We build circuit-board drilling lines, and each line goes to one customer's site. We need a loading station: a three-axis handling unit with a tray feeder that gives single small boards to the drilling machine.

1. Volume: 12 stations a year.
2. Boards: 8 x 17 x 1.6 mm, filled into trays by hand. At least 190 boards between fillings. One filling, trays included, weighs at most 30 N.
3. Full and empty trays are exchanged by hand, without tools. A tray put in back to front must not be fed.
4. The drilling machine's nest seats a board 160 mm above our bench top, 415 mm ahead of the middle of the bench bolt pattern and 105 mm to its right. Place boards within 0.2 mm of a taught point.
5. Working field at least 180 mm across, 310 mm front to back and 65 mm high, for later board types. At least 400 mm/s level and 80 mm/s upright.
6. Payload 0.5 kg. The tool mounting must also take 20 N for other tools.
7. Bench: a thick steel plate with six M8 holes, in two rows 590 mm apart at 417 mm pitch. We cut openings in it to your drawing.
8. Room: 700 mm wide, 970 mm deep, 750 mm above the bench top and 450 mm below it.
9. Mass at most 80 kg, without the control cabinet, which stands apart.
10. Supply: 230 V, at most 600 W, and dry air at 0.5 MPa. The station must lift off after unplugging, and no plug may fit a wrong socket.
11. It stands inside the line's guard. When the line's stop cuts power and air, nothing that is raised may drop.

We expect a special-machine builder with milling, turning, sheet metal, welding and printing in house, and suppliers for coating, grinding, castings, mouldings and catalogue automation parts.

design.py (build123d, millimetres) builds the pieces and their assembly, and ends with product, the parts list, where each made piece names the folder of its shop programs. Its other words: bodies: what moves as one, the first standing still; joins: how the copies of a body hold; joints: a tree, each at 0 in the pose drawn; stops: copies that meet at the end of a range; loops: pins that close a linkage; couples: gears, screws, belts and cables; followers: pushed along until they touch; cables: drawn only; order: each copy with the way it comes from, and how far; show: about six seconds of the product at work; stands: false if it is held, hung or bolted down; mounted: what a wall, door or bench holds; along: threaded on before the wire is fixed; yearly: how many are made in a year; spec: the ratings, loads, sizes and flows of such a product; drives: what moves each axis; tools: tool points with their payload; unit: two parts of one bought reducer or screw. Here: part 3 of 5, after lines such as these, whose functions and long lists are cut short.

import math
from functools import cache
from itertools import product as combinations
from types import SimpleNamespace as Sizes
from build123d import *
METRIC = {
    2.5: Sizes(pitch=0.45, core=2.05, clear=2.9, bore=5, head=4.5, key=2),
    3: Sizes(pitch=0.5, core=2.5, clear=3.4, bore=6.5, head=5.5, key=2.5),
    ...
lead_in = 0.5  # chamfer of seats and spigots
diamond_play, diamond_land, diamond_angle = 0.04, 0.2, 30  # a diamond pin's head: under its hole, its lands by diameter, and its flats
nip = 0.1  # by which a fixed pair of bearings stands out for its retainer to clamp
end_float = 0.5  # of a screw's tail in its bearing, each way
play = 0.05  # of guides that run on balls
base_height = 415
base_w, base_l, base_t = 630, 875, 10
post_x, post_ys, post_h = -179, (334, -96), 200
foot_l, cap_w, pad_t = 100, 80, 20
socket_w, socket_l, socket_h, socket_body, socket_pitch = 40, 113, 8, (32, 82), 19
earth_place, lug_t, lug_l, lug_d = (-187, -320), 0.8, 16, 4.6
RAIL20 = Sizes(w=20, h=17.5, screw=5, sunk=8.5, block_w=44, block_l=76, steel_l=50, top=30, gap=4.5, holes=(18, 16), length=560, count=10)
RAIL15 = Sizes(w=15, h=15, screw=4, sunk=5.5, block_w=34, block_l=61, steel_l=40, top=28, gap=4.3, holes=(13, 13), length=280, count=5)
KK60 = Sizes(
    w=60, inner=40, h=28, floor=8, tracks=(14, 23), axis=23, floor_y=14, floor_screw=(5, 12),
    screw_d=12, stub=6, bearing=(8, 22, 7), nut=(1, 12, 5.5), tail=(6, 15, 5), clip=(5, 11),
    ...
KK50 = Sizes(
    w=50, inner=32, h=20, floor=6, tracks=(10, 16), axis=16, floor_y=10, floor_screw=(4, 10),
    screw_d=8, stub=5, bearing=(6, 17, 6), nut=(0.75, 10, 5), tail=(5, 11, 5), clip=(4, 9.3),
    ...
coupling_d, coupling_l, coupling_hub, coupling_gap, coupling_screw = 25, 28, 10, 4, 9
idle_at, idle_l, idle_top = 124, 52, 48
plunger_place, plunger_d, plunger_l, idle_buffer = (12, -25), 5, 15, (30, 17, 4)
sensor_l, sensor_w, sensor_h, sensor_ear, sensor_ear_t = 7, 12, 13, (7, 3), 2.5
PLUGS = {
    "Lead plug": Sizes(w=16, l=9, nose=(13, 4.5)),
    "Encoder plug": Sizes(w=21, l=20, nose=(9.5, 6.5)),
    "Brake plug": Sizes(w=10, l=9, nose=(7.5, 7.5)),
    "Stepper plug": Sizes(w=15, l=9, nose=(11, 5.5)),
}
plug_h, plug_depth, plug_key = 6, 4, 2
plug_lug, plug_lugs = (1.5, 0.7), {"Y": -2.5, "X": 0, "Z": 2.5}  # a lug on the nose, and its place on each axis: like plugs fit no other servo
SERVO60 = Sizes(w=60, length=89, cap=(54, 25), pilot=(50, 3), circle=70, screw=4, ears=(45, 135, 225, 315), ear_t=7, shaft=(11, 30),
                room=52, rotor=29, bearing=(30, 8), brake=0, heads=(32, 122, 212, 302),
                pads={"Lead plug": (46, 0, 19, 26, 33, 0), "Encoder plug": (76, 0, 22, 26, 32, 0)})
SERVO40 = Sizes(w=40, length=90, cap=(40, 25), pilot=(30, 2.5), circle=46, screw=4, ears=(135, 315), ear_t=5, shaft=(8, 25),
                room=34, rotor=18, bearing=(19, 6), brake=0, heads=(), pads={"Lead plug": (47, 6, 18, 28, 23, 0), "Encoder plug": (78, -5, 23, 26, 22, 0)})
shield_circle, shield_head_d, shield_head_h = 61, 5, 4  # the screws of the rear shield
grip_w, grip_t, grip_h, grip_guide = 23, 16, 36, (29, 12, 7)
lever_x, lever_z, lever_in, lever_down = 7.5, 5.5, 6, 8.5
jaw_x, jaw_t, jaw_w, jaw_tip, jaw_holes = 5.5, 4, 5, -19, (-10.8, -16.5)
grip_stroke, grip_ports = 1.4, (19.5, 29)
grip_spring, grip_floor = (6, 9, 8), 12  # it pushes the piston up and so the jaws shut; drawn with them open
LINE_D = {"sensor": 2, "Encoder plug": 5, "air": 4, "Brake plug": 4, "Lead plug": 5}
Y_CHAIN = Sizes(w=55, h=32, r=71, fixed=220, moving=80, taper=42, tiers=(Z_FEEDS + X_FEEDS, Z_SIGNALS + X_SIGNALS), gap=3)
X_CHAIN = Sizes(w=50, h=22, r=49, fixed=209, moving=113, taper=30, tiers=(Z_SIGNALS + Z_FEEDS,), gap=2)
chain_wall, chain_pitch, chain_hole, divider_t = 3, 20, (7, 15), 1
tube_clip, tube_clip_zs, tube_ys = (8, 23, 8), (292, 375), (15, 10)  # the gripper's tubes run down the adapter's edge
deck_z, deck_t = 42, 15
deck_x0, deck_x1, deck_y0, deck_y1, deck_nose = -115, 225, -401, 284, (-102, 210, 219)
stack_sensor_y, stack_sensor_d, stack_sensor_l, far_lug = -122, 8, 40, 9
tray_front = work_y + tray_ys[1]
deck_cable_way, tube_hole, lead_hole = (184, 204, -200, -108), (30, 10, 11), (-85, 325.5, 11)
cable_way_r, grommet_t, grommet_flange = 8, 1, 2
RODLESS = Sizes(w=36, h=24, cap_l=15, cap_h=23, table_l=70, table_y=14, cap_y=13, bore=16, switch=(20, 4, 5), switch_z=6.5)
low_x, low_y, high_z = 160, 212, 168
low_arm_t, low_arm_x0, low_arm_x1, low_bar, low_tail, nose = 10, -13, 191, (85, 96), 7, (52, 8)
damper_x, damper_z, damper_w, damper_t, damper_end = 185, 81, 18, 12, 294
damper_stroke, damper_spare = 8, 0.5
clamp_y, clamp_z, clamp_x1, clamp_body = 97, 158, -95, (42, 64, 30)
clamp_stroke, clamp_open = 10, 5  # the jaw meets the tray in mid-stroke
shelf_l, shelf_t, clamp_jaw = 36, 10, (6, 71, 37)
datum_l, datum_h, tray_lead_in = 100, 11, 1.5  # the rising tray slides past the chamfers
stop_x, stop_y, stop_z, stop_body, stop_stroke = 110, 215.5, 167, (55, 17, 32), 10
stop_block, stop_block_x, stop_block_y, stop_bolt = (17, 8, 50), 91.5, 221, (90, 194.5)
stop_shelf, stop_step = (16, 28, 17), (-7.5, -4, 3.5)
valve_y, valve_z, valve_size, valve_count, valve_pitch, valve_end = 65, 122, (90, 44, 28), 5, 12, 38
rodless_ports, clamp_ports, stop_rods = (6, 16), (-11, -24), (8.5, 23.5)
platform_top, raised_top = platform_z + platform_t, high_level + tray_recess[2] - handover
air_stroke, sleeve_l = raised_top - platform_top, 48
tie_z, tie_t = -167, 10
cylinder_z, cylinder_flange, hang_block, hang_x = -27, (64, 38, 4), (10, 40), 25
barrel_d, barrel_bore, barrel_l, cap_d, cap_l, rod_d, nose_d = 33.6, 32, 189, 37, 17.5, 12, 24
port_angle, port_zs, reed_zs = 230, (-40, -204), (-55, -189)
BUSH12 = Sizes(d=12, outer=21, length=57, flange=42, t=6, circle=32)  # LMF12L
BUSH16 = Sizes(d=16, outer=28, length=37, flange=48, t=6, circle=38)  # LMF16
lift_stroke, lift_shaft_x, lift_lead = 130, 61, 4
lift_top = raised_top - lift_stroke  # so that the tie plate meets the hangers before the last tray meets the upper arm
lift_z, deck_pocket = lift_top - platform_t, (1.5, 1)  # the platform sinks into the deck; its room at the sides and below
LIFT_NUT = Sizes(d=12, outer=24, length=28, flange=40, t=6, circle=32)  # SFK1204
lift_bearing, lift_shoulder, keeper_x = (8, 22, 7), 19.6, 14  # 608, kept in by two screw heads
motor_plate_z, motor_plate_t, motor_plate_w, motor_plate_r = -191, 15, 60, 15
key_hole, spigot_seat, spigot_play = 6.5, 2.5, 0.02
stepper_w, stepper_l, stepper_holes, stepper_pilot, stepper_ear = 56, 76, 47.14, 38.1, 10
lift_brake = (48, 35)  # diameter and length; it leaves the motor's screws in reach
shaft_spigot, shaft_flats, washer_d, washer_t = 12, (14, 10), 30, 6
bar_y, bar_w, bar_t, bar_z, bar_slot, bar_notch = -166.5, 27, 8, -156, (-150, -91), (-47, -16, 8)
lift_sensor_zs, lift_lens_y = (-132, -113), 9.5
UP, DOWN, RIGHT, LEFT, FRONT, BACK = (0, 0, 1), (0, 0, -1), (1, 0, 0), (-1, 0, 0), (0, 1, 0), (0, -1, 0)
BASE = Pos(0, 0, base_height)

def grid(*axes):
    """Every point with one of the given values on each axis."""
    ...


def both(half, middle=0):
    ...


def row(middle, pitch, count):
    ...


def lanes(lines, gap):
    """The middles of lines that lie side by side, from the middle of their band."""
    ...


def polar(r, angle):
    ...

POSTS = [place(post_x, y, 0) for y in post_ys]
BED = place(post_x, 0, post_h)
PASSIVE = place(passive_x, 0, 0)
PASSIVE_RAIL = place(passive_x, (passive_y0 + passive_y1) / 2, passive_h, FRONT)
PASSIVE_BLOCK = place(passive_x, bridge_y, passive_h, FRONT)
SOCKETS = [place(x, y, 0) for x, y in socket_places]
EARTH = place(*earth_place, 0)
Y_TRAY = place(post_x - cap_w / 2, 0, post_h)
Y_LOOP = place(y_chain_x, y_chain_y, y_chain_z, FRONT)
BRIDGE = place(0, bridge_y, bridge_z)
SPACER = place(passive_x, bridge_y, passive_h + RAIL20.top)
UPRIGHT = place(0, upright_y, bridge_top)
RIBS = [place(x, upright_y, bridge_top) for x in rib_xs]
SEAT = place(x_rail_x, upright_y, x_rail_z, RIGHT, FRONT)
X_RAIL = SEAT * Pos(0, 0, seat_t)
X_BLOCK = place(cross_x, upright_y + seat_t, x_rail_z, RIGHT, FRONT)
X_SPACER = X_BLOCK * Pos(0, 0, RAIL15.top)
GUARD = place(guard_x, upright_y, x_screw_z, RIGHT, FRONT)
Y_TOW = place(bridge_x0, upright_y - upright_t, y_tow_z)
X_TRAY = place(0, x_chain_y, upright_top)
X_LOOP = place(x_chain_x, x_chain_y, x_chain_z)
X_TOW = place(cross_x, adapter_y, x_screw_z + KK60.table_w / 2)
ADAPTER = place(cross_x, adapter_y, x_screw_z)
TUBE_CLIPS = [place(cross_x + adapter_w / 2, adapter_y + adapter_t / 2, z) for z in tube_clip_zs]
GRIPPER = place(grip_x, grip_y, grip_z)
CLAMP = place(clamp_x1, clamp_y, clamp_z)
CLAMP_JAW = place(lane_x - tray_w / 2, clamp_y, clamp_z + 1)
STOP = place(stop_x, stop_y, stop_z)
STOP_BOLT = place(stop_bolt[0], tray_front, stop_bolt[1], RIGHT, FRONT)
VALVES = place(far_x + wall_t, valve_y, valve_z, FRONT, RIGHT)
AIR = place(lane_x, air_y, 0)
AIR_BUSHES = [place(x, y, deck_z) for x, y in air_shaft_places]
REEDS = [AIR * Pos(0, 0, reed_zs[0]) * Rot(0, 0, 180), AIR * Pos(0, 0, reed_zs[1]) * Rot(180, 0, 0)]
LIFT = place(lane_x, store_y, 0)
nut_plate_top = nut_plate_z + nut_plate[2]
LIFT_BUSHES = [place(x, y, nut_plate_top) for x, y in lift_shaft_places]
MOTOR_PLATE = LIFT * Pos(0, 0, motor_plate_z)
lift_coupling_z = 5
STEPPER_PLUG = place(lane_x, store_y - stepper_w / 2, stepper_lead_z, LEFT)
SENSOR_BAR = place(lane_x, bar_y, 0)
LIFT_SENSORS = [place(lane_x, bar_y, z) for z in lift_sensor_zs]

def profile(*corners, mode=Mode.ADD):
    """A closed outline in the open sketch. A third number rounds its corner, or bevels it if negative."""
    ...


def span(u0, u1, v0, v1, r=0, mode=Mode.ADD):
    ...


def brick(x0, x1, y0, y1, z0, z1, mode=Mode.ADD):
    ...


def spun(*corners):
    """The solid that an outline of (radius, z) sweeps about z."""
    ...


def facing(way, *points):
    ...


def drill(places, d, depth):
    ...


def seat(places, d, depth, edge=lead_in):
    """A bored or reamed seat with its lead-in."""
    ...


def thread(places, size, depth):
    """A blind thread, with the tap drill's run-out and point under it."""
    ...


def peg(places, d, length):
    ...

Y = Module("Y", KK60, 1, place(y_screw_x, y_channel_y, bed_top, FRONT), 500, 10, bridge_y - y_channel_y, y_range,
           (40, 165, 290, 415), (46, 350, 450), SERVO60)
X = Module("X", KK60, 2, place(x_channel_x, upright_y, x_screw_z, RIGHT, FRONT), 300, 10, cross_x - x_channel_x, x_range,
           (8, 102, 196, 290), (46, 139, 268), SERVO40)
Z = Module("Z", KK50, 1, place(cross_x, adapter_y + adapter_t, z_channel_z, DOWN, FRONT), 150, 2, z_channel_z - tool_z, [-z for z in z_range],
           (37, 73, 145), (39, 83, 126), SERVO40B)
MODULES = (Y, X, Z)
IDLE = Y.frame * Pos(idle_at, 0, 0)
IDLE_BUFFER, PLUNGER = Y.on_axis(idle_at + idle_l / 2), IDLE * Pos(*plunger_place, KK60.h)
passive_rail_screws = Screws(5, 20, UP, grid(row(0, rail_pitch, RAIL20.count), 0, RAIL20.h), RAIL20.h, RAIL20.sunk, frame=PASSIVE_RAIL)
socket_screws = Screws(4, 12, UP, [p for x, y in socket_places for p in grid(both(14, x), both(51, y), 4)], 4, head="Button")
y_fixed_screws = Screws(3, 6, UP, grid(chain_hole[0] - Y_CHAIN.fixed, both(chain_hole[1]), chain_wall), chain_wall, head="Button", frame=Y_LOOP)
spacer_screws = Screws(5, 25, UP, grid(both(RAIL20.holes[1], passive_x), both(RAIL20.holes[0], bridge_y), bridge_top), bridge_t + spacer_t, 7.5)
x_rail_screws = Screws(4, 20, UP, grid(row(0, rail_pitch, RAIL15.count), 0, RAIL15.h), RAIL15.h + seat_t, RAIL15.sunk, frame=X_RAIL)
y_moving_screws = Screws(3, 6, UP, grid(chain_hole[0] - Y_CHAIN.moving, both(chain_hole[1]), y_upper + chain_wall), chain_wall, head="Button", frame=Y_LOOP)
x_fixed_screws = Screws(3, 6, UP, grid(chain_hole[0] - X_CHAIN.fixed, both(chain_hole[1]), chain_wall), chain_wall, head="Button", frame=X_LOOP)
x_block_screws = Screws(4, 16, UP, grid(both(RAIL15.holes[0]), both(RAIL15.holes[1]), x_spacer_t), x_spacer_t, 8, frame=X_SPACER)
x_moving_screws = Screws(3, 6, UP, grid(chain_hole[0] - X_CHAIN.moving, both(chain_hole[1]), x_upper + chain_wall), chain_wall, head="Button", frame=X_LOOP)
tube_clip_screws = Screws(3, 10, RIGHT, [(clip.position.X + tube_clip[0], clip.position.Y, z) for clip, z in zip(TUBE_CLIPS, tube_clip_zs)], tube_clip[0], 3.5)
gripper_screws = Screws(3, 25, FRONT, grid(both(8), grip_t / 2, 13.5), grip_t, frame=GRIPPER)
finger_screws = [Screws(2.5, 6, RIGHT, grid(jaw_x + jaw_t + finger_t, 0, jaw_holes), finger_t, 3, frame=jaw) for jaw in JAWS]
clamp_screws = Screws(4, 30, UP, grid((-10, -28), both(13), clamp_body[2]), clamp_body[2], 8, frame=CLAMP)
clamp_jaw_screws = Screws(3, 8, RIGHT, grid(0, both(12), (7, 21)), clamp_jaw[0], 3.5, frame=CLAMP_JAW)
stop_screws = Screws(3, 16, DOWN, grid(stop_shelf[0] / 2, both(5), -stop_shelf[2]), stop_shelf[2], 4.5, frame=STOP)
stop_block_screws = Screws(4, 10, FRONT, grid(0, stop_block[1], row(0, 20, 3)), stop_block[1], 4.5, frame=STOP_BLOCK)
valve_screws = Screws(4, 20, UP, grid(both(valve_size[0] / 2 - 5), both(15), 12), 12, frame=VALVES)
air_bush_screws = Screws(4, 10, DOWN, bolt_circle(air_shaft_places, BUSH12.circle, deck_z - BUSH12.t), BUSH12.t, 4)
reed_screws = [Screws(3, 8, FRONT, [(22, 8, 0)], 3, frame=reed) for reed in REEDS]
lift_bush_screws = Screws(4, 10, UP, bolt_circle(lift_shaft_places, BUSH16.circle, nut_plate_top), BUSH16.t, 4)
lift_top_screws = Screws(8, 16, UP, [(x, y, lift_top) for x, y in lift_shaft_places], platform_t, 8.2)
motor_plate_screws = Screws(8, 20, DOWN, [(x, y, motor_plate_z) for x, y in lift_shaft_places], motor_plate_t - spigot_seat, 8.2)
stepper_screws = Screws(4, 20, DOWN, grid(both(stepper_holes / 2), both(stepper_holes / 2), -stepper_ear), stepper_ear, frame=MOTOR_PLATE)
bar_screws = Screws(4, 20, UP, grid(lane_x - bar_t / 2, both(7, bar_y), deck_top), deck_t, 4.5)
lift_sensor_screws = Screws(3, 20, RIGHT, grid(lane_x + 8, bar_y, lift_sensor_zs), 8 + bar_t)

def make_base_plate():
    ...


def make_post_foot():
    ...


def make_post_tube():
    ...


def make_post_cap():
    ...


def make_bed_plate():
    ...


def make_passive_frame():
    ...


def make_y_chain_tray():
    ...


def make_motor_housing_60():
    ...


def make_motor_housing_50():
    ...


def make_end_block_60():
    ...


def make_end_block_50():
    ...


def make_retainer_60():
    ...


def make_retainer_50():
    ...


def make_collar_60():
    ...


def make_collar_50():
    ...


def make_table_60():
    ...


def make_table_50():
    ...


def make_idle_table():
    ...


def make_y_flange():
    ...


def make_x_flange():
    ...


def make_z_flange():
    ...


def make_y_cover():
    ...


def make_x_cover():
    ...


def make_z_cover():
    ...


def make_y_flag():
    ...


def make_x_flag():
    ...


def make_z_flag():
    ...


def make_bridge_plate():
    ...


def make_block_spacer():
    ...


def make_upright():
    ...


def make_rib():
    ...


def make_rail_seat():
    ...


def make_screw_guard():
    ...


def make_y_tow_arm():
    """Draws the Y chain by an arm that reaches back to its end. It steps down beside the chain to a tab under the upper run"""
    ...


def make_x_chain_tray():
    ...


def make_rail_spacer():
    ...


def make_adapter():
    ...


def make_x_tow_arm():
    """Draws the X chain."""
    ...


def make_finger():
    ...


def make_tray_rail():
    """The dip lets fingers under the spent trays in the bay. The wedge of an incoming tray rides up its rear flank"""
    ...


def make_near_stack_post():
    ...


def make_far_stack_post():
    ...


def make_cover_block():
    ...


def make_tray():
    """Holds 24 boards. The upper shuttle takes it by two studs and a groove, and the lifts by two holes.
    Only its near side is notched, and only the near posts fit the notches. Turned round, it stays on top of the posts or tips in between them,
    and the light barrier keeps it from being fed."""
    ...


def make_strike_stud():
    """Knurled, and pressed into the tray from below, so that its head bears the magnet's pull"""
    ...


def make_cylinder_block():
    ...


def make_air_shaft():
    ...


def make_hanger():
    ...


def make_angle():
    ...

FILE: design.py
def make_motor_plate():
    with BuildPart() as p:
        with BuildSketch():
            half, x = motor_plate_w / 2, lift_shaft_x + motor_plate_r
            profile((half, -half), (x, -10, 14), (x, 10, 14), (half, half), (-half, half), (-x, 10, 14), (-x, -10, 14), (-half, -half))
        extrude(amount=motor_plate_t)
        seat(facing(DOWN, (0, 0, 0)), stepper_pilot, 2.5)
        drill(facing(DOWN, (0, 0, 0)), coupling_d + 3, motor_plate_t)
        way_in = Plane((-coupling_screw, -half, lift_coupling_z + coupling_hub / 2), LEFT, BACK)
        drill([Location(way_in)], key_hole, half)  # a key reaches the coupling's lower screw from the rear
        seat(facing(UP, *grid(both(lift_shaft_x), 0, motor_plate_t)), shaft_spigot, spigot_seat, 0.3)
        motor_plate_screws.clear(MOTOR_PLATE)
        stepper_screws.tap(MOTOR_PLATE, motor_plate_t)
    return p.part


def make_lift_shaft():
    """Its origin is the shoulder on the tie plate, and its spigot reaches into the motor plate."""
    r, spigot, (across, flat_l) = BUSH16.d / 2, (shaft_spigot - spigot_play) / 2, shaft_flats
    top, low = lift_z - tie_z - tie_t, motor_plate_z + motor_plate_t - spigot_seat + 0.5 - tie_z - tie_t
    with BuildPart() as p:
        with BuildSketch(Plane.XZ):
            profile((0, low), (spigot, low, -lead_in), (spigot, 0), (r, 0), (r, top, -lead_in), (0, top))
        revolve(axis=Axis.Z)
        for side in (1, -1):
            brick(-r, r, side * across / 2, side * r, 0, flat_l, Mode.SUBTRACT)
        thread(facing(UP, (0, 0, top)), 8, lift_top_screws.depth)
        thread(facing(DOWN, (0, 0, low)), 8, motor_plate_screws.depth)
    return p.part


def make_shaft_washer():
    bore, top = shaft_spigot / 2 + 0.1, tie_z - motor_plate_z - motor_plate_t
    with BuildPart() as p:
        with BuildSketch(Plane.XZ):
            profile((bore, 0), (washer_d / 2, 0), (washer_d / 2, washer_t, -lead_in), (BUSH16.d / 2, washer_t), (BUSH16.d / 2, top), (bore, top))
        revolve(axis=Axis.Z)
    return p.part

def make_sensor_bar():
    half, (z0, z1, depth) = bar_w / 2, bar_notch
    with BuildPart() as p:
        with BuildSketch(Plane.YZ):
            profile((half, deck_z), (half, bar_z, 2), (-half, bar_z, 2), (-half, z0), (depth - half, z0, 3), (depth - half, z1, 3), (-half, z1), (-half, deck_z))
            with Locations((0, sum(bar_slot) / 2)):
                SlotOverall(bar_slot[1] - bar_slot[0], 3.4, rotation=90, mode=Mode.SUBTRACT)
        extrude(amount=-bar_t)
        bar_screws.tap(SENSOR_BAR)
    return p.part


# ---------------------------------------------------------------- bought: standard parts


def hexagon(across, z0, z1, mode=Mode.ADD):
    with BuildSketch(Plane.XY.offset(z0)) as s:
        RegularPolygon(across / 2, 6, major_radius=False)
    extrude(s.sketch, amount=z1 - z0, mode=mode)


def turned(*corners, mode=Mode.ADD):
    add(spun(*corners), mode=mode)


def stepped(*steps, mode=Mode.ADD):
    """A round body about z from (diameter, from, to) steps that follow each other."""
    turned((0, steps[0][1]), *[(d / 2, z) for d, *ends in steps for z in ends], (0, steps[-1][2]), mode=mode)


@cache
def make_screw(head, size, length):
    m, r = METRIC[size], size / 2
    crown, key = {
        "Cap": ([(r, 0), (m.head / 2, 0), (m.head / 2, 0.9 * size), (m.head / 2 - 0.1 * size, size)], m.key),
        "Button": ([(r, 0), (0.95 * size, 0), (0.95 * size, 0.1 * size), (0.75 * size, 0.38 * size), (0.45 * size, 0.55 * size)], 0.62 * size),
        "Flat": ([(r, -0.62 * size), (1.12 * size, 0)], 0.62 * size),
    }[head]
    top = crown[-1][1]
    with BuildPart() as p:
        turned((0, -length), (r - 0.35, -length), (r, 0.35 - length), *crown, (0, top))
        hexagon(key, top - 0.42 * size, top, Mode.SUBTRACT)
    return p.part


@cache
def make_dowel(d, length):
    with BuildPart() as p:
        turned((0, 0), (d / 2 - 0.4, 0), (d / 2, 0.4), (d / 2, length - 0.4), (d / 2 - 0.4, length), (0, length))
    return p.part


@cache
def make_diamond_pin(d, length):
    """Half of it is a round shank. Four flats cut the other half back to a land at +y and one at -y"""
    r, shank, land, tip = (d - diamond_play) / 2, length / 2, diamond_land * d / 2, 0.2 * d
    crest = math.sqrt(r**2 - land**2)
    waist = land + crest * math.tan(math.radians(diamond_angle))
    with BuildPart() as p:
        turned((0, 0), (d / 2 - 0.4, 0), (d / 2, 0.4), (d / 2, shank), (r, shank), (r, length - tip), (r - tip, length), (0, length))
        with BuildSketch(Plane.XY.offset(shank)):
            for side in (1, -1):
                profile((side * land, crest), (side * waist, 0), (side * land, -crest), (side * d, -crest), (side * d, crest))
        extrude(amount=length - shank, mode=Mode.SUBTRACT)
    return p.part


@cache
def make_nut(d, across, t):
    with BuildPart() as p:
        hexagon(across, 0, t)
        edge = 0.1 * across
        turned((d / 2, 0), (across / 2, 0), (across / 2 + 2 * edge, 1.2 * edge), (across / 2 + 2 * edge, t - 1.2 * edge), (across / 2, t), (d / 2, t), mode=Mode.INTERSECT)
    return p.part


def make_ring(bore, outer, t):
    with BuildPart() as p:
        with BuildSketch():
            Circle(outer / 2)
            if bore:
                Circle(bore / 2, mode=Mode.SUBTRACT)
        extrude(amount=t)
    return p.part


def make_buffer(k):
    """Trimmed so that the table passes over it"""
    with BuildPart() as p:
        add(make_ring(k.screw_d + 1, *k.buffer))
        brick(*both(k.w / 2), k.slider_top - k.axis - 0.5, k.w, 0, k.buffer[1], Mode.SUBTRACT)
    return p.part


def make_idle_buffer():
    """Straddles the screw"""
    (w, h, t), r = idle_buffer, KK60.screw_d / 2 + 0.5
    with BuildPart() as p:
        with BuildSketch():
            RectangleRounded(w, h, 2)
            span(-r, r, -h, r, r - 1, Mode.SUBTRACT)
        extrude(amount=t)
    return p.part


def make_inner_ring(bore, outer, width):
    return make_ring(bore, bore + 0.32 * (outer - bore), width)


def make_outer_ring(bore, outer, width):
    """With its balls and shields"""
    r0, r1, r2 = bore / 2 + 0.16 * (outer - bore) + play, outer / 2 - 0.12 * (outer - bore), outer / 2
    with BuildPart() as p:
        turned((r0, 0.4), (r1, 0.4), (r1, 0), (r2 - 0.3, 0), (r2, 0.3), (r2, width - 0.3), (r2 - 0.3, width), (r1, width), (r1, width - 0.4), (r0, width - 0.4))
    return p.part


def make_clip(groove, outer):
    with BuildPart() as p:
        with BuildSketch():
            Circle(outer / 2)
            Circle(groove / 2, mode=Mode.SUBTRACT)
            profile((0.4 * groove, 0), (0.42 * groove, -outer), (-0.42 * groove, -outer), (-0.4 * groove, 0), mode=Mode.SUBTRACT)
        extrude(amount=0.7)
    return p.part


def make_coupling(motor_d, screw_d):
    """Two clamp hubs with their screws, and a flexible middle."""
    hub, r = coupling_hub, coupling_d / 2
    with BuildPart() as p:
        stepped((coupling_d, 0, hub), (coupling_d - 4, hub, hub + 1.5), (coupling_d, hub + 1.5, coupling_l - hub - 1.5),
                (coupling_d - 4, coupling_l - hub - 1.5, coupling_l - hub), (coupling_d, coupling_l - hub, coupling_l))
        drill(facing(DOWN, (0, 0, 0)), motor_d, 16.5)
        drill(facing(UP, (0, 0, coupling_l)), screw_d, coupling_l - 16.5)
        for z in (0, coupling_l - hub):
            brick(0, r, -0.4, 0.4, z, z + hub, Mode.SUBTRACT)
            drill(facing(FRONT, (coupling_screw, r, z + hub / 2)), METRIC[2.5].bore, r - 2.5)
            add(facing(FRONT, (coupling_screw, 2.5, z + hub / 2))[0] * make_screw("Cap", 2.5, 3))
    return p.part


def make_bushing(b, screws, frame):
    """A flanged ball bushing or ball nut; its flange lies under z = 0."""
    with BuildPart() as p:
        turned((b.d / 2 + play / 2, 0), (b.flange / 2, 0), (b.flange / 2, -b.t), (b.outer / 2 - 0.01, -b.t), (b.outer / 2 - 0.01, lead_in - b.length),
               (b.outer / 2 - lead_in, -b.length), (b.d / 2 + play / 2, -b.length))
        screws.clear(frame)
    return p.part


def rail_section(r, grow=0):
    half = [(r.w / 2, 0), (r.w / 2, 0.28 * r.h), (r.w / 2 - 2.4, 0.42 * r.h), (r.w / 2 - 2.4, 0.6 * r.h), (r.w / 2, 0.74 * r.h), (r.w / 2, 0.9 * r.h), (r.w / 2 - 1.5, r.h + grow)]
    return [(u + grow, v) for u, v in half] + [(-u - grow, v) for u, v in half[::-1]]


def make_rail(r, screws, frame):
    with BuildPart() as p:
        with BuildSketch(Plane.YZ):
            profile(*rail_section(r))
        extrude(amount=r.length / 2, both=True)
        screws.clear(frame)
    return p.part


def make_rail_block(r, screws, frame):
    with BuildPart() as p:
        for length, inset in ((r.steel_l, 0), (r.block_l, 0.7)):
            with BuildSketch(Plane.YZ):
                span(*both(r.block_w / 2 - inset), r.gap, r.top - inset, -1)
                profile(*rail_section(r, play), mode=Mode.SUBTRACT)
            extrude(amount=length / 2, both=True)
        peg(facing(RIGHT, (r.block_l / 2, 0, r.top - 5.5)), 6, 4)  # grease nipple
        drill(facing(RIGHT, *grid(r.block_l / 2, both(r.block_w / 4), r.top - 5.5)), 3.4, 1)
        screws.tap(frame)
    return p.part


# ---------------------------------------------------------------- bought: screw modules and motors


def make_channel(m):
    k = m.k
    with BuildPart() as p:
        with BuildSketch(Plane.YZ):
            span(*both(k.w / 2), 0, k.h, -0.8)
            span(*both(k.inner / 2), k.floor, k.h, mode=Mode.SUBTRACT)
            with Locations(grid(both(k.inner / 2), k.tracks)):
                Circle(k.w / 30, mode=Mode.SUBTRACT)
        extrude(amount=m.length)
        m.floor_screws.clear(m.frame)
        m.housing_screws.tap(m.frame)
        m.end_screws.tap(m.frame)
        m.housing_dowels.ream(m.frame, mate=True)
        m.end_dowels.ream(m.frame, mate=True)
    return p.part


def make_slider(m, length, bore):
    k = m.k
    with BuildPart() as p:
        with BuildSketch(Plane.YZ):
            span(*both(k.inner / 2 - 0.3), k.floor + 1, k.slider_top)
            with Locations(grid(both(k.inner / 2), k.tracks)):
                Circle(k.w / 30 - play)
        extrude(amount=length / 2 - 7, both=True)
        with BuildSketch(Plane.YZ):
            span(*both(k.inner / 2 - 0.5), k.floor + 1, k.slider_top - 1, -1)  # ball returns and wipers
        extrude(amount=length / 2, both=True)
        drill(facing(RIGHT, (length / 2, 0, k.axis)), bore, length)
        m.table_screws.tap(m.table)
        if length == idle_l:  # its switch dog
            brick(-4, 4, -k.table_w / 2, 1 - k.inner / 2, k.h + 1, k.slider_top - 1)
            brick(-4, 4, -k.table_w / 2, 2.5 - k.table_w / 2, k.h - 9, k.h + 1)
    return p.part


def make_plunger():
    """Its sprung acetal pin drags on the channel's wall"""
    with BuildPart() as p:
        stepped((2.4, 0, 2), (plunger_d, 2, plunger_l))
        hexagon(2.5, plunger_l - 2, plunger_l, Mode.SUBTRACT)
    return p.part


def make_ball_screw(m):
    k, journal, tail = m.k, m.k.bearing[0], m.k.tail[0]
    hub, end = coupling_gap + coupling_l - k.housing_l - nip, m.length + k.end_t - nip
    shoulder = end - k.tail[2] - lead_in - end_float
    with BuildPart() as p:
        stepped((k.stub, hub - 11, hub), (journal, hub, 0), (k.screw_d, 0, m.length + 1), (tail + 1.5, m.length + 1, shoulder),
                (tail, shoulder, end), (k.clip[0], end, end + 0.75), (tail, end + 0.75, end + 2))
    return p.part


def make_sensor_rail(m):
    k = m.k
    with BuildPart() as p:
        with BuildSketch(Plane.YZ.offset(10)):
            span(k.w / 2, m.sensor_y, k.sensor_z - 1, k.sensor_z + 9)
            span(m.sensor_y - 1, m.sensor_y, k.sensor_z + 6, k.sensor_z + 7.5, mode=Mode.SUBTRACT)
        extrude(amount=m.length - 20)
        m.sensor_screws.tap(m.frame, m.sensor_y - k.w / 2)
    return p.part


def make_slot_sensor():
    with BuildPart() as p:
        with BuildSketch(Plane.YZ):
            span(0, sensor_w, 0, sensor_h)
            span(6, 9, 5, sensor_h, mode=Mode.SUBTRACT)
        extrude(amount=sensor_l / 2, both=True)
        brick(0, sensor_ear[0] + 3.5, 0, sensor_ear_t, 0, 2 * sensor_ear[1])
        drill(facing(FRONT, (sensor_ear[0], sensor_ear_t, sensor_ear[1])), METRIC[2.5].clear, sensor_ear_t)
    return p.part


def servo_layout(s):
    """Along the shaft from the face: the stator's ends, the two bearings, and the start of the cap."""
    cap, width = s.cap[1] - s.length, s.bearing[1]
    rear = cap + s.brake + 1
    return (rear + width + 3, -width - 5), (-width - 1, rear), cap


def make_servo_case(m):
    s = m.servo
    (z0, z1), (front, rear), cap = servo_layout(s)
    with BuildPart() as p:
        with BuildSketch():
            span(*both(s.w / 2), *both(s.w / 2), -s.w / 15)
        extrude(amount=cap)
        with BuildSketch(*[Plane.XY.offset(z) for z in (-s.ear_t - 7, cap + s.brake + 7)]):  # seams of the end shields
            Rectangle(2 * s.w, 2 * s.w)
            span(*both(s.w / 2 - 0.4), *both(s.w / 2 - 0.4), -s.w / 15, Mode.SUBTRACT)
        extrude(amount=0.5, mode=Mode.SUBTRACT)
        stepped((s.cap[0] - 0.5, -s.length, cap), (s.room, cap, 0), (s.pilot[0] - 0.02, 0, s.pilot[1]))
        for a in s.heads:
            peg(facing(DOWN, (*polar(shield_circle / 2, a), cap)), shield_head_d, shield_head_h)
            drill(facing(DOWN, (*polar(shield_circle / 2, a), cap - shield_head_h)), shield_head_d / 2, shield_head_h / 2)
        for plug, (_, _, length, w, top, _) in s.pads.items():
            pad = m.motor.inverse() * m.plugs[plug]
            with Locations(pad):
                Box(w, top + 4 - s.room / 2, length, align=(Align.CENTER, Align.MAX, Align.CENTER))
            add(pad * make_plug(plug, m.name), mode=Mode.SUBTRACT)
        with BuildSketch(Plane.XY.offset(-s.ear_t)):  # the corners are fluted for the screws
            for a in s.ears:
                with Locations(Pos(polar(s.circle / 2 + 5, a)) * Rot(0, 0, a)):
                    SlotCenterToCenter(10, METRIC[s.screw].head + 2)
        extrude(amount=s.ear_t - s.length, mode=Mode.SUBTRACT)
        inside = [(s.room, 2 - s.length, cap - 2), (s.shaft[0] + 1, cap - 2, cap)]
        inside += [(s.room, cap, rear - 1), (s.shaft[0] + 1, rear - 1, rear)] if s.brake else [(s.shaft[0] + 2, cap, rear)]
        inside += [(s.bearing[0], rear, z0 - 2), (s.room, z0 - 2, z1 + 2), (s.bearing[0], z1 + 2, -1), (s.shaft[0] + 1, -1, s.pilot[1])]
        stepped(*inside, mode=Mode.SUBTRACT)
        m.motor_screws.clear(m.motor)
    return p.part


@cache
def make_plug(name, axis=None):
    s = PLUGS[name]
    x, z = s.nose[0] / 2, s.nose[1] / 2
    with BuildPart() as p:
        with BuildSketch(Plane.XZ):
            span(*both(s.w / 2), *both(s.l / 2), -s.l / 10)
        extrude(amount=-plug_h)
        with BuildSketch(Plane.XZ):
            profile((-x, -z), (x, -z), (x, z, -plug_key), (-x, z))
            if axis:
                span(*both(plug_lug[0] / 2, plug_lugs[axis]), -z - plug_lug[1], 0)
        extrude(amount=plug_depth)
    return p.part


def make_servo_stator(s):
    """Twelve wound teeth"""
    z0, z1 = servo_layout(s)[0]
    with BuildPart() as p:
        with BuildSketch(Plane.XY.offset(z0)):
            Circle(s.room / 2)
            Circle(s.rotor / 2 + 0.4, mode=Mode.SUBTRACT)
            with PolarLocations(s.rotor / 2, 12):
                Rectangle((s.room - s.rotor) * 0.7, 1.2, mode=Mode.SUBTRACT)
        extrude(amount=z1 - z0)
    return p.part


def make_servo_rotor(s):
    """Shaft, magnets and code disc"""
    (z0, z1), _, cap = servo_layout(s)
    d = s.shaft[0]
    with BuildPart() as p:
        stepped((s.room - 8, cap - 7, cap - 6), (d, cap - 6, z0 + 2), (s.rotor, z0 + 2, z1 - 2), (d, z1 - 2, s.shaft[1]))
    return p.part


def make_servo_bearing(s):
    return make_ring(s.shaft[0] + play, *s.bearing)


def make_servo_encoder(s):
    """The 17 bit read head on its round board"""
    z = servo_layout(s)[2] - 12
    with BuildPart() as p:
        stepped((s.room, z, z + 1.6))
        brick(5, 12, -4, 4, z + 1.6, z + 4.2)
        brick(-6, 6, -6, 6, z - 2, z)
    return p.part


def make_servo_brake(s):
    """Coil, springs and friction disc; it holds without current"""
    z, r = servo_layout(s)[2] + 4, s.shaft[0] / 2 + 0.3
    with BuildPart() as p:
        turned((r + 2, z), (s.room / 2, z), (s.room / 2, z + 20), (s.room / 2 - 2, z + 20), (s.room / 2 - 2, z + 26), (s.room / 2, z + 26),
               (s.room / 2, z + 30), (r, z + 30), (r, z + 20), (r + 2, z + 20))
    return p.part


def make_stepper_case():
    socket = MOTOR_PLATE.inverse() * STEPPER_PLUG * make_plug("Stepper plug")
    with BuildPart() as p:
        with BuildSketch():
            span(*both(stepper_w / 2), *both(stepper_w / 2), -2)
        extrude(amount=-stepper_l)
        with BuildSketch(Plane.XY.offset(-stepper_ear)):
            with GridLocations(stepper_w, stepper_w, 2, 2):
                RectangleRounded(26, 26, 8)
        extrude(amount=stepper_ear - stepper_l, mode=Mode.SUBTRACT)
        stepped((stepper_pilot - 0.04, 0, 1.6))
        add(socket, mode=Mode.SUBTRACT)  # the socket of its lead
        stepped((8 + play, -stepper_l, 12 - stepper_l), (30.4, 12 - stepper_l, -12), (8 + play, -12, 1.6), mode=Mode.SUBTRACT)
        stepper_screws.clear(MOTOR_PLATE)
    return p.part


def make_stepper_brake():
    """Coil, springs and friction disc on the shaft's rear end; it holds the lift without current"""
    d, length = lift_brake
    with BuildPart() as p:
        stepped((d, -stepper_l - length, -stepper_l))
        stepped((8.6, -stepper_l - 22, -stepper_l), mode=Mode.SUBTRACT)
    return p.part


def make_stepper_rotor():
    with BuildPart() as p:
        stepped((8, -stepper_l - 20, 13 - stepper_l), (30, 13 - stepper_l, -13), (8, -13, 21))
    return p.part


def make_lift_screw():
    foot = motor_plate_z + 22
    with BuildPart() as p:
        stepped((KK60.stub, foot, foot + 13), (LIFT_NUT.d, foot + 13, lift_z), (lift_bearing[0], lift_z, lift_top - 0.3))
    return p.part


def tier_depths(c):
    """From where to where each tier reaches under the outside of a chain."""
    h = (c.h - 2 * chain_wall) / len(c.tiers)
    return [(chain_wall + n * h, chain_wall + (n + 1) * h) for n in range(len(c.tiers))]


def chain_band(c, outer, inner, short=0):
    """A chain's loop between two depths under its outside, `short` of its ends."""
    with Locations((0, c.r)):
        Circle(c.r - outer)
        Circle(c.r - inner, mode=Mode.SUBTRACT)
    span(-c.r, 0, 0, 2 * c.r, mode=Mode.SUBTRACT)
    span(short - c.fixed, 0, outer, inner)
    span(short - c.moving, 0, 2 * c.r - inner, 2 * c.r - outer)


def make_chain(c, *screw_sets, frame):
    top = 2 * c.r
    with BuildPart() as p:
        for wall, mode in ((0, Mode.ADD), (chain_wall, Mode.SUBTRACT)):
            with BuildSketch(Plane.XZ):
                chain_band(c, wall, c.h - wall)
            extrude(amount=c.w / 2 - wall, both=True, mode=mode)
        for lines, (outer, inner) in zip(c.tiers, tier_depths(c)):
            if outer > chain_wall:
                with BuildSketch(Plane.XZ):
                    chain_band(c, *both(divider_t / 2, outer), c.taper)
                extrude(amount=c.w / 2 - chain_wall, both=True)
            for line, beside in zip(lines, lines[1:]):
                if line[:2] != beside[:2]:
                    with BuildSketch(Plane.XZ.offset(lanes(lines, c.gap)[line] + (LINE_D[line[1]] + c.gap) / 2)):
                        chain_band(c, outer, inner, c.taper)
                    extrude(amount=divider_t / 2, both=True)
        with BuildSketch(Plane.XZ):
            for end, z in ((-c.fixed, c.h), (-c.moving, top)):
                profile((end, z + 6 - c.h), (end + c.taper, z), (end, z))
        extrude(amount=c.w, both=True, mode=Mode.SUBTRACT)
        with BuildSketch(Plane.XY.offset(c.h)):
            with Locations([(x, 0) for x in range(-chain_pitch // 2, c.taper + chain_pitch // 2 - c.fixed, -chain_pitch)]):
                Rectangle(chain_pitch / 2, c.w - 2 * chain_wall - 2)
        extrude(amount=-chain_wall, mode=Mode.SUBTRACT)
        for screws in screw_sets:
            screws.clear(frame)
    return p.part


def make_tube_clip():
    w, length, h = tube_clip
    with BuildPart() as p:
        with BuildSketch():
            span(0, w, -h / 2, length - h / 2, 1)
            with Locations(grid(w / 2, tube_ys)):
                Circle(LINE_D["air"] / 2 + play, mode=Mode.SUBTRACT)
                Rectangle(w, LINE_D["air"] - 0.8, align=(Align.MIN, Align.CENTER), mode=Mode.SUBTRACT)
        extrude(amount=h / 2, both=True)
        tube_clip_screws.clear(TUBE_CLIPS[0])
    return p.part


def make_socket(code):
    """A bulkhead housing with power, signal and air modules. A rib in the module `code` keys it to its own plug, which comes from below"""
    with BuildPart() as p:
        with BuildSketch():
            RectangleRounded(socket_w, socket_l, 5)
        extrude(amount=4)
        with BuildSketch(Plane.XY.offset(-base_t)):
            RectangleRounded(*socket_body, 5)
        extrude(amount=base_t + socket_h)
        with BuildSketch(Plane.XY.offset(-base_t)):
            with GridLocations(1, socket_pitch, 1, 4):
                RectangleRounded(socket_body[0] - 6, 16, 2)
            with Locations((socket_body[0] / 2 - 3, row(0, socket_pitch, 4)[code])):
                Rectangle(6, 3, mode=Mode.SUBTRACT)
        extrude(amount=base_t, mode=Mode.SUBTRACT)
        socket_screws.clear(SOCKETS[0])
    return p.part


def make_earth_lug():
    """Its toothed ring bites through the anodising"""
    with BuildPart() as p:
        with BuildSketch():
            Circle(5)
            span(-2, 2, 0, lug_l)
            Circle(2.65, mode=Mode.SUBTRACT)
        extrude(amount=lug_t)
        peg(facing(BACK, (0, lug_l, lug_d / 2 + 0.2)), lug_d, lug_l / 2)
    return p.part


def make_deck_grommet():
    x0, x1, y0, y1 = deck_cable_way
    with BuildPart() as p:
        for grow, length, mode in ((0, deck_t, Mode.ADD), (grommet_flange, -grommet_t, Mode.ADD), (-grommet_t, deck_t, Mode.SUBTRACT)):
            with BuildSketch():
                span(x0 - grow, x1 + grow, y0 - grow, y1 + grow, cable_way_r + grow)
            extrude(amount=length, both=grow < 0, mode=mode)
    return p.part


# ---------------------------------------------------------------- bought: pneumatics


def make_gripper_body():
    w, t, h = grip_guide
    with BuildPart() as p:
        brick(*both(grip_w / 2), *both(grip_t / 2), 0, grip_h)
        brick(*both(w / 2), *both(t / 2), -h, 0)
        brick(-10, 10, -7, 7, grip_h, grip_h + 10)  # end cover
        brick(-7, 7, -5, 5, grip_h + 10, grip_h + 14)
        stepped((6, grip_h + 14, grip_h + 18))
        peg(facing(RIGHT, *grid(grip_w / 2, 0, grip_ports)), 7, 5)
        brick(-4, 4, grip_t / 2 - 1, grip_t / 2, 0, grip_h, Mode.SUBTRACT)  # switch groove
        stepped((5.1, -1, grip_floor), (10, grip_floor, 31), mode=Mode.SUBTRACT)
        brick(-10.4, 10.4, -1.2, 1.2, -1, 9, Mode.SUBTRACT)
        brick(-w, w, *both(4 + play), -4.5, -0.5, Mode.SUBTRACT)
        brick(-w, w, *both(jaw_w / 2 + play), -h, -4.5, Mode.SUBTRACT)
        peg(facing(FRONT, *grid(both(lever_x), -2, lever_z)), 2 - play, 4)
        gripper_screws.clear(GRIPPER)
    return p.part


def make_gripper_piston():
    with BuildPart() as p:
        stepped((5, lever_z - 3, 20), (9.9, 20, 26))
        brick(-3, 3, -1.2, 1.2, *both(1.2 + play, lever_z), Mode.SUBTRACT)
    return p.part


def make_gripper_lever():
    with BuildPart() as p:
        with BuildSketch(Plane.XZ):
            span(lever_x - lever_in, lever_x, *both(0.7, lever_z))
            span(*both(0.7, lever_x), lever_z - lever_down, lever_z)
            with Locations((lever_x - lever_in, lever_z), (lever_x, lever_z - lever_down)):
                Circle(1.2)
            with Locations((lever_x, lever_z)):
                Circle(2.2)
                Circle(1, mode=Mode.SUBTRACT)
        extrude(amount=1.1, both=True)
    return p.part


def make_gripper_jaw():
    with BuildPart() as p:
        brick(2.3, 12.5, -4, 4, -4.45, -0.55)
        brick(2.3, 12.5, *both(jaw_w / 2), -grip_guide[2], -4.45)
        brick(jaw_x, jaw_x + jaw_t, *both(jaw_w / 2), jaw_tip, -grip_guide[2])
        brick(*both(1.2 + play, lever_x), -1.2, 1.2, -5.5, 0, Mode.SUBTRACT)
        brick(*both(1.7, lever_x), -1.2, 1.2, -1.6, 0, Mode.SUBTRACT)
        finger_screws[0].tap(GRIPPER, jaw_t)
    return p.part


def make_cylinder_barrel():
    neck = -barrel_l - 19
    with BuildPart() as p:
        stepped((nose_d, neck, -barrel_l), (barrel_d, -barrel_l, 0), (nose_d, 0, 12))
        with BuildSketch(Plane.XY, Plane.XY.offset(cap_l - barrel_l)):
            Circle(cap_d / 2)
            Rectangle(barrel_d + 0.6, barrel_d + 0.6, mode=Mode.INTERSECT)
        extrude(amount=-cap_l)
        hexagon(30, neck, neck + 16)
        peg([s for z in port_zs for s in facing((*polar(1, port_angle), 0), (*polar(barrel_d / 2, port_angle), z - cylinder_z))], 8, 7)
        stepped((rod_d + play, neck, cap_l - barrel_l), (barrel_bore, cap_l - barrel_l, -cap_l), (rod_d + play, -cap_l, 12), mode=Mode.SUBTRACT)
    return p.part


sleeve_top = cylinder_z - barrel_l - 19 - air_stroke
sleeve_foot = sleeve_top - sleeve_l


def make_cylinder_rod():
    piston = cylinder_z + cap_l - barrel_l
    top = cylinder_z - cap_l - air_stroke - 1
    with BuildPart() as p:
        stepped((10, -base_height, sleeve_top - 3), (rod_d, sleeve_top - 3, piston), (barrel_bore - 0.1, piston, top), (rod_d, top, -5), (10, -5, 20))
        for z in (piston + 5, top - 8):  # seal grooves
            turned((barrel_bore / 2 - 2, z), (barrel_bore, z), (barrel_bore, z + 3), (barrel_bore / 2 - 2, z + 3), mode=Mode.SUBTRACT)
    return p.part


def make_stop_sleeve():
    with BuildPart() as p:
        stepped((20, 9.5 - sleeve_l, -5.5), (19, -5.5, -5), (20, -5, 0))
        hexagon(17, -sleeve_l, 9.5 - sleeve_l)
        stepped((10, -sleeve_l, -3), (rod_d + 0.2, -3, 0), mode=Mode.SUBTRACT)
    return p.part


def make_floating_joint():
    with BuildPart() as p:
        stepped((26, 19, 41), (10, 41, platform_top - 1))
        hexagon(17, 10, 19)
        hexagon(17, 41, 49)
        drill(facing(DOWN, (0, 0, 10)), 10, 12)
    return p.part


def make_reed_switch():
    """On a steel band, which a screw draws shut round the barrel."""
    with BuildPart() as p:
        turned((barrel_d / 2, -4), (barrel_d / 2 + 0.8, -4), (barrel_d / 2 + 0.8, 4), (barrel_d / 2, 4))
        brick(barrel_d / 2 + 0.3, 29, -5, 5, -22, 4)
        peg(facing(DOWN, (26, 0, -16)), 9.6, 17)
        peg(facing(DOWN, (26, 0, -33)), 3, 6)
        brick(barrel_d / 2 - 0.9, 26, 6, 8, -4, 4)
        brick(0, 26, 5, 6, -4, 4, Mode.SUBTRACT)
        reed_screws[0].clear(REEDS[0])
        reed_screws[0].tap(REEDS[0])
    return p.part


def make_rodless_body(stroke, screws, frame):
    r = RODLESS
    x0, x1 = -stroke - r.table_l / 2, r.table_l / 2
    with BuildPart() as p:
        with BuildSketch(Plane.YZ.offset(x0)):
            span(*both(r.w / 2), 0, 13)
            span(-9.5, 9.5, 0, 19)
            with Locations((0, 9.5)):
                Circle(r.bore / 2, mode=Mode.SUBTRACT)
            span(-1.6, 1.6, 10, 19, mode=Mode.SUBTRACT)
        extrude(amount=x1 - x0)
        for x in (x0 - r.cap_l, x1):
            brick(x, x + r.cap_l, *both(r.w / 2), 0, r.cap_h)
        peg(facing(BACK, *grid(x0 - r.cap_l / 2, -r.w / 2, rodless_ports)), 7, 4)
        drill(facing(UP, *grid((x0 - r.cap_l / 2, x1 + r.cap_l / 2), 0, r.cap_h)), 4, 2)  # the needles of its air cushions
        screws.clear(frame)
    return p.part


def make_rodless_table(screws, frame):
    r = RODLESS
    with BuildPart() as p:
        with BuildSketch(Plane.YZ):
            span(*both(r.w / 2), 13 + play, r.h)
            span(*both(9.5 + play), 0, 19 + play, mode=Mode.SUBTRACT)
            span(-1.5, 1.5, 10, 20)
            with Locations((0, 9.5)):
                Circle(r.bore / 2 - play)
        extrude(amount=r.table_l / 2, both=True)
        screws.tap(frame)
    return p.part


def make_end_switch():
    """Tells the controller that a shuttle is at the end of its stroke, and so clear of the lifts"""
    with BuildPart() as p:
        Box(*RODLESS.switch)
    return p.part


def make_clamp_body():
    length, w, h = clamp_body
    with BuildPart() as p:
        with BuildSketch(Plane.YZ):
            span(*both(w / 2), 0, h, -1)
            with Locations(grid(both(5), (1.5, h - 1.5))):
                Rectangle(4, 3, mode=Mode.SUBTRACT)  # switch grooves
        extrude(amount=-length)
        drill(facing(LEFT, *grid(-length, both(23), h / 2)), 8 + play, length)
        drill(facing(LEFT, *grid(-length, both(23), h / 2)), 13, 2)
        drill(facing(LEFT, (-length, 0, h / 2)), 17, 2)
        drill(facing(LEFT, *grid(-length, both(w / 2 - 4), (4, h - 4))), 4.2, 6)
        drill(facing(LEFT, *grid(-length, both(13), h / 2)), 3.3, 6)
        with BuildSketch(Plane.YZ.offset(-length)):  # air ways of the extrusion
            with Locations(grid(both(18), 4)):
                SlotOverall(8, 3.5)
        extrude(amount=2, mode=Mode.SUBTRACT)
        drill(facing(RIGHT, (0, 0, h / 2)), 8 + play, 10)
        drill(facing(RIGHT, (clamp_stroke - clamp_open - 10.5, 0, h / 2)), 16, clamp_stroke + 11)
        peg(facing(BACK, *grid(clamp_ports, -w / 2, h - 5)), 7, 4)
        drill(facing(FRONT, *grid(clamp_ports, w / 2, h - 5)), 5.5, 1.5)  # the second pair of ports is plugged
        clamp_screws.clear(CLAMP)
    return p.part


def make_clamp_slide():
    length, w, h = clamp_body
    x = CLAMP_JAW.position.X - clamp_jaw[0] - clamp_x1
    with BuildPart() as p:
        brick(x - 6, x, *both(w / 2 - 2), 2, h - 2)
        peg(facing(LEFT, *grid(x - 6, both(23), h / 2)), 8, length - 1)
        peg(facing(LEFT, (x - 6, 0, h / 2)), 8, 18)
        peg(facing(LEFT, (-10.5, 0, h / 2)), 15.9, 11)
        clamp_jaw_screws.tap(CLAMP, 6)
    return p.part


def make_stop_body():
    length, t, h = stop_body
    with BuildPart() as p:
        with BuildSketch(Plane.YZ):
            span(*both(t / 2), 0, h, -1)
            with Locations(grid(t / 2, (5, h - 5))):
                Rectangle(2, 3.5, mode=Mode.SUBTRACT)  # switch grooves
        extrude(amount=length)
        drill(facing(LEFT, *grid(0, 0, stop_rods)), 6 + play, 13)
        drill(facing(LEFT, *grid(13, 0, stop_rods)), 10, stop_stroke + 6.5)
        peg(facing(RIGHT, *grid(length, 0, stop_rods)), 7, 4)
        brick(0, stop_shelf[0], -5, 5, h, h + 12)  # switch block
        stop_screws.tap(STOP)
    return p.part


def make_stop_slide():
    with BuildPart() as p:
        brick(-stop_stroke - 15, -stop_stroke, -6.5, stop_block_y - stop_y, -8, stop_body[2] + 8)
        peg(facing(RIGHT, *grid(-stop_stroke, 0, stop_rods)), 6, stop_stroke + 14)
        peg(facing(RIGHT, *grid(13, 0, stop_rods)), 9.9, 6)
        drill([STOP.inverse() * STOP_BOLT * Pos(0, 0, stop_block_y - tray_front)], 6.6, 12)
        stop_block_screws.tap(STOP)
    return p.part


def make_stop_bolt():
    with BuildPart() as p:
        turned((0, 0), (12 - tray_lead_in, 0), (12, tray_lead_in), (12, 6), (3, 6), (3, 58), (0, 58))
        hexagon(3, 55, 58, Mode.SUBTRACT)
    return p.part


damper_tip = low_y + low_arm_t / 2 - deck_y1


def make_damper():
    nose, chamber, end = damper_tip + 6, damper_tip + 25 - damper_stroke, damper_end - deck_y1
    with BuildPart() as p:
        stepped((10, nose, end))
        stepped((3 + play, nose, chamber), (6 + play, chamber, damper_tip + 30 + damper_spare), mode=Mode.SUBTRACT)
        hexagon(3, end - 2, end, Mode.SUBTRACT)
    return p.part


def make_damper_rod():
    """The parked shuttle holds it pressed in"""
    with BuildPart() as p:
        stepped((8, damper_tip, damper_tip + 5), (3, damper_tip + 5, damper_tip + 25), (6, damper_tip + 25, damper_tip + 30))
    return p.part


def make_valves():
    length, w, h = valve_size
    with BuildPart() as p:
        brick(*both(length / 2), *both(w / 2), 0, 12)
        for x in row(0, valve_pitch, valve_count):
            brick(x - 5, x + 5, *both(w / 2 - 1), 12, h)
            peg(facing(UP, *grid(x, both(8), h)), 7, 4)
        peg(facing(UP, (valve_end, 0, 12)), 10, 6)  # air in
        brick(*both(3, -valve_end), -8, 8, 12, 18)  # plug of the coils
        valve_screws.clear(VALVES)
    return p.part


def make_lift_sensor():
    with BuildPart() as p:
        with BuildSketch(Plane.YZ):
            span(*both(14), *both(4), -1)
        extrude(amount=8)
        peg(facing(BACK, (4, -14, 0)), 3.5, 6)
        drill(facing(RIGHT, (8, lift_lens_y, 0)), 4, 0.5)  # it looks sideways, at the flag
        lift_sensor_screws.clear(LIFT_SENSORS[0])
    return p.part


def make_stack_sensor():
    """Stops the motor lift when the top tray is just under the upper arm. The light barrier's two ends have the same case"""
    with BuildPart() as p:
        stepped((stack_sensor_d, 0, stack_sensor_l - 4), (4, stack_sensor_l - 4, stack_sensor_l))
        drill(facing(DOWN, (0, 0, 0)), 5, 0.5)
    return p.part


# ---------------------------------------------------------------- assembly

lift_nut_top = LIFT * Pos(0, 0, nut_plate_top)
SLEEVE = AIR * Pos(0, 0, sleeve_top)

if __name__ == "__main__":
    post_foot, post_tube, post_cap, rib, tray = make_post_foot(), make_post_tube(), make_post_cap(), make_rib(), make_tray()
    near_stack_post, far_stack_post, clip = make_near_stack_post(), make_far_stack_post(), make_tube_clip()
    housing_60, end_block_60, retainer_60, collar_60 = make_motor_housing_60(), make_end_block_60(), make_retainer_60(), make_collar_60()
    table_60, strike_stud, slot_sensor, finger, tray_rail = make_table_60(), make_strike_stud(), make_slot_sensor(), make_finger(), make_tray_rail()
    air_shaft, lift_shaft, shaft_washer, hanger, angle = make_air_shaft(), make_lift_shaft(), make_shaft_washer(), make_hanger(), make_angle()
    air_bush, lift_bush = make_bushing(BUSH12, air_bush_screws, AIR_BUSHES[0]), make_bushing(BUSH16, lift_bush_screws, LIFT_BUSHES[0])
    cover_block_, cylinder_block, reed_switch, lift_sensor = make_cover_block(), make_cylinder_block(), make_reed_switch(), make_lift_sensor()
    assembly = Compound(children=[
        BASE * make_base_plate(),  # Base plate-1
        SOCKETS[0] * make_socket(0),  # Socket-1
        SOCKETS[1] * make_socket(1),  # Feeder socket-1
        EARTH * make_earth_lug(),  # Earth lug-1
        *[s * post_foot for s in POSTS],  # Post foot
        *[s * Pos(0, 0, pad_t) * post_tube for s in POSTS],  # Post tube
        *[s * Pos(0, 0, post_h) * post_cap for s in POSTS],  # Post cap
        BED * make_bed_plate(),  # Bed plate-1

        PASSIVE * make_passive_frame(),  # Passive frame-1
        PASSIVE_RAIL * make_rail(RAIL20, passive_rail_screws, PASSIVE_RAIL),  # Passive rail-1
        PASSIVE_BLOCK * make_rail_block(RAIL20, spacer_screws, PASSIVE_BLOCK),  # Passive block-1
        Y_TRAY * make_y_chain_tray(),  # Y chain tray-1
        Y_LOOP * make_chain(Y_CHAIN, y_fixed_screws, y_moving_screws, frame=Y_LOOP),  # Y chain-1
        Y.frame * make_channel(Y),  # Y channel-1
        Y.table * make_slider(Y, Y.k.slider_l, Y.k.screw_d + 2 * play),  # Y slider-1
        Y.retainer * make_ball_screw(Y),  # Y ball screw-1
        Y.frame * make_sensor_rail(Y),  # Y sensor rail-1
        Y.frame * Pos(0, 0, Y.k.cover_z) * make_y_cover(),  # Y cover-1
        Y.flag * make_y_flag(),  # Y flag-1
        Y.flange * make_y_flange(),  # Y flange-1
        Y.motor * make_servo_case(Y),  # Y servo case-1
        Y.motor * make_servo_stator(Y.servo),  # Y servo stator-1
        Y.motor * make_servo_rotor(Y.servo),  # Y servo rotor-1
        Y.motor * make_servo_encoder(Y.servo),  # Y servo encoder-1
        *[Y.motor * Pos(0, 0, z) * make_servo_bearing(Y.servo) for z in servo_layout(Y.servo)[1]],  # Y servo bearing
        X.frame * make_channel(X),  # X channel-1
        X.table * make_slider(X, X.k.slider_l, X.k.screw_d + 2 * play),  # X slider-1
        X.retainer * make_ball_screw(X),  # X ball screw-1
        X.frame * make_sensor_rail(X),  # X sensor rail-1
        X.frame * Pos(0, 0, X.k.cover_z) * make_x_cover(),  # X cover-1
        X.flag * make_x_flag(),  # X flag-1
        X.flange * make_x_flange(),  # X flange-1
        X.motor * make_servo_case(X),  # X servo case-1
        X.motor * make_servo_stator(X.servo),  # X servo stator-1
        X.motor * make_servo_rotor(X.servo),  # X servo rotor-1
        X.motor * make_servo_encoder(X.servo),  # X servo encoder-1
        *[X.motor * Pos(0, 0, z) * make_servo_bearing(X.servo) for z in servo_layout(X.servo)[1]],  # X servo bearing
        Z.frame * make_channel(Z),  # Z channel-1
        Z.table * make_slider(Z, Z.k.slider_l, Z.k.screw_d + 2 * play),  # Z slider-1
        Z.retainer * make_ball_screw(Z),  # Z ball screw-1
        Z.frame * make_sensor_rail(Z),  # Z sensor rail-1
        Z.frame * Pos(0, 0, Z.k.cover_z) * make_z_cover(),  # Z cover-1
        Z.flag * make_z_flag(),  # Z flag-1
        Z.flange * make_z_flange(),  # Z flange-1
        Z.motor * make_servo_case(Z),  # Z servo case-1
        Z.motor * make_servo_stator(Z.servo),  # Z servo stator-1
        Z.motor * make_servo_rotor(Z.servo),  # Z servo rotor-1
        Z.motor * make_servo_encoder(Z.servo),  # Z servo encoder-1
        *[Z.motor * Pos(0, 0, z) * make_servo_bearing(Z.servo) for z in servo_layout(Z.servo)[1]],  # Z servo bearing
        IDLE * make_slider(Y, idle_l, KK60.screw_d + 1),  # Idle slider-1
        IDLE * make_idle_table(),  # Idle table-1
        IDLE_BUFFER * make_idle_buffer(),  # Idle buffer-1
        PLUNGER * make_plunger(),  # Idle plunger-1
        Y.plugs["Lead plug"] * make_plug("Lead plug", "Y"),  # Y lead plug-1
        X.plugs["Lead plug"] * make_plug("Lead plug", "X"),  # X lead plug-1
        Z.plugs["Lead plug"] * make_plug("Lead plug", "Z"),  # Z lead plug-1
        Y.plugs["Encoder plug"] * make_plug("Encoder plug", "Y"),  # Y encoder plug-1
        X.plugs["Encoder plug"] * make_plug("Encoder plug", "X"),  # X encoder plug-1
        Z.plugs["Encoder plug"] * make_plug("Encoder plug", "Z"),  # Z encoder plug-1
        Z.plugs["Brake plug"] * make_plug("Brake plug", "Z"),  # Z brake plug-1
        Z.motor * make_servo_brake(Z.servo),  # Z servo brake-1
        Y.coupling * make_coupling(SERVO60.shaft[0], KK60.stub),  # Y coupling-1
        X.coupling * make_coupling(SERVO40.shaft[0], KK60.stub),  # X coupling-1
        Z.coupling * make_coupling(SERVO40.shaft[0], KK50.stub),  # Z coupling-1
        *[m.frame * housing_60 for m in (Y, X)],  # Motor housing 60
        *[m.end_block * end_block_60 for m in (Y, X)],  # End block 60
        *[m.retainer * retainer_60 for m in (Y, X)],  # Retainer 60
        *[m.collar * collar_60 for m in (Y, X)],  # Collar 60
        *[m.table * table_60 for m in (Y, X)],  # Table 60
        *[s * make_inner_ring(*KK60.bearing) for s in Y.bearings + X.bearings],  # Fixed inner ring 60
        *[s * make_outer_ring(*KK60.bearing) for s in Y.bearings + X.bearings],  # Fixed outer ring 60
        *[m.tail * make_inner_ring(*KK60.tail) for m in (Y, X)],  # Tail inner ring 60
        *[m.tail * make_outer_ring(*KK60.tail) for m in (Y, X)],  # Tail outer ring 60
        *[m.nut * make_nut(KK60.bearing[0], *KK60.nut[1:]) for m in (Y, X)],  # Lock nut 60
        *[m.clip * make_clip(*KK60.clip) for m in (Y, X)],  # Clip 60
        *[s * make_buffer(KK60) for s in Y.buffers + X.buffers],  # Buffer 60
        Z.frame * make_motor_housing_50(),  # Motor housing 50-1
        Z.end_block * make_end_block_50(),  # End block 50-1
        Z.retainer * make_retainer_50(),  # Retainer 50-1
        Z.collar * make_collar_50(),  # Collar 50-1
        Z.table * make_table_50(),  # Table 50-1
        *[s * make_inner_ring(*KK50.bearing) for s in Z.bearings],  # Fixed inner ring 50
        *[s * make_outer_ring(*KK50.bearing) for s in Z.bearings],  # Fixed outer ring 50
        Z.tail * make_inner_ring(*KK50.tail),  # Tail inner ring 50-1
        Z.tail * make_outer_ring(*KK50.tail),  # Tail outer ring 50-1
        Z.nut * make_nut(KK50.bearing[0], *KK50.nut[1:]),  # Lock nut 50-1
        Z.clip * make_clip(*KK50.clip),  # Clip 50-1
        *[s * make_buffer(KK50) for s in Z.buffers],  # Buffer 50
        *[s * slot_sensor for m in MODULES for s in m.sensors],  # Slot sensor
        BRIDGE * make_bridge_plate(),  # Bridge plate-1
        SPACER * make_block_spacer(),  # Block spacer-1
        UPRIGHT * make_upright(),  # Upright-1
        *[s * rib for s in RIBS],  # Rib
        SEAT * make_rail_seat(),  # Rail seat-1
        X_RAIL * make_rail(RAIL15, x_rail_screws, X_RAIL),  # X rail-1
        X_BLOCK * make_rail_block(RAIL15, x_block_screws, X_BLOCK),  # X block-1
        GUARD * make_screw_guard(),  # Screw guard-1
        Y_TOW * make_y_tow_arm(),  # Y tow arm-1
        X_TRAY * make_x_chain_tray(),  # X chain tray-1
        X_LOOP * make_chain(X_CHAIN, x_fixed_screws, x_moving_screws, frame=X_LOOP),  # X chain-1
        X_SPACER * make_rail_spacer(),  # Rail spacer-1
        ADAPTER * make_adapter(),  # Adapter-1
        *[s * clip for s in TUBE_CLIPS],  # Tube clip
        X_TOW * make_x_tow_arm(),  # X tow arm-1
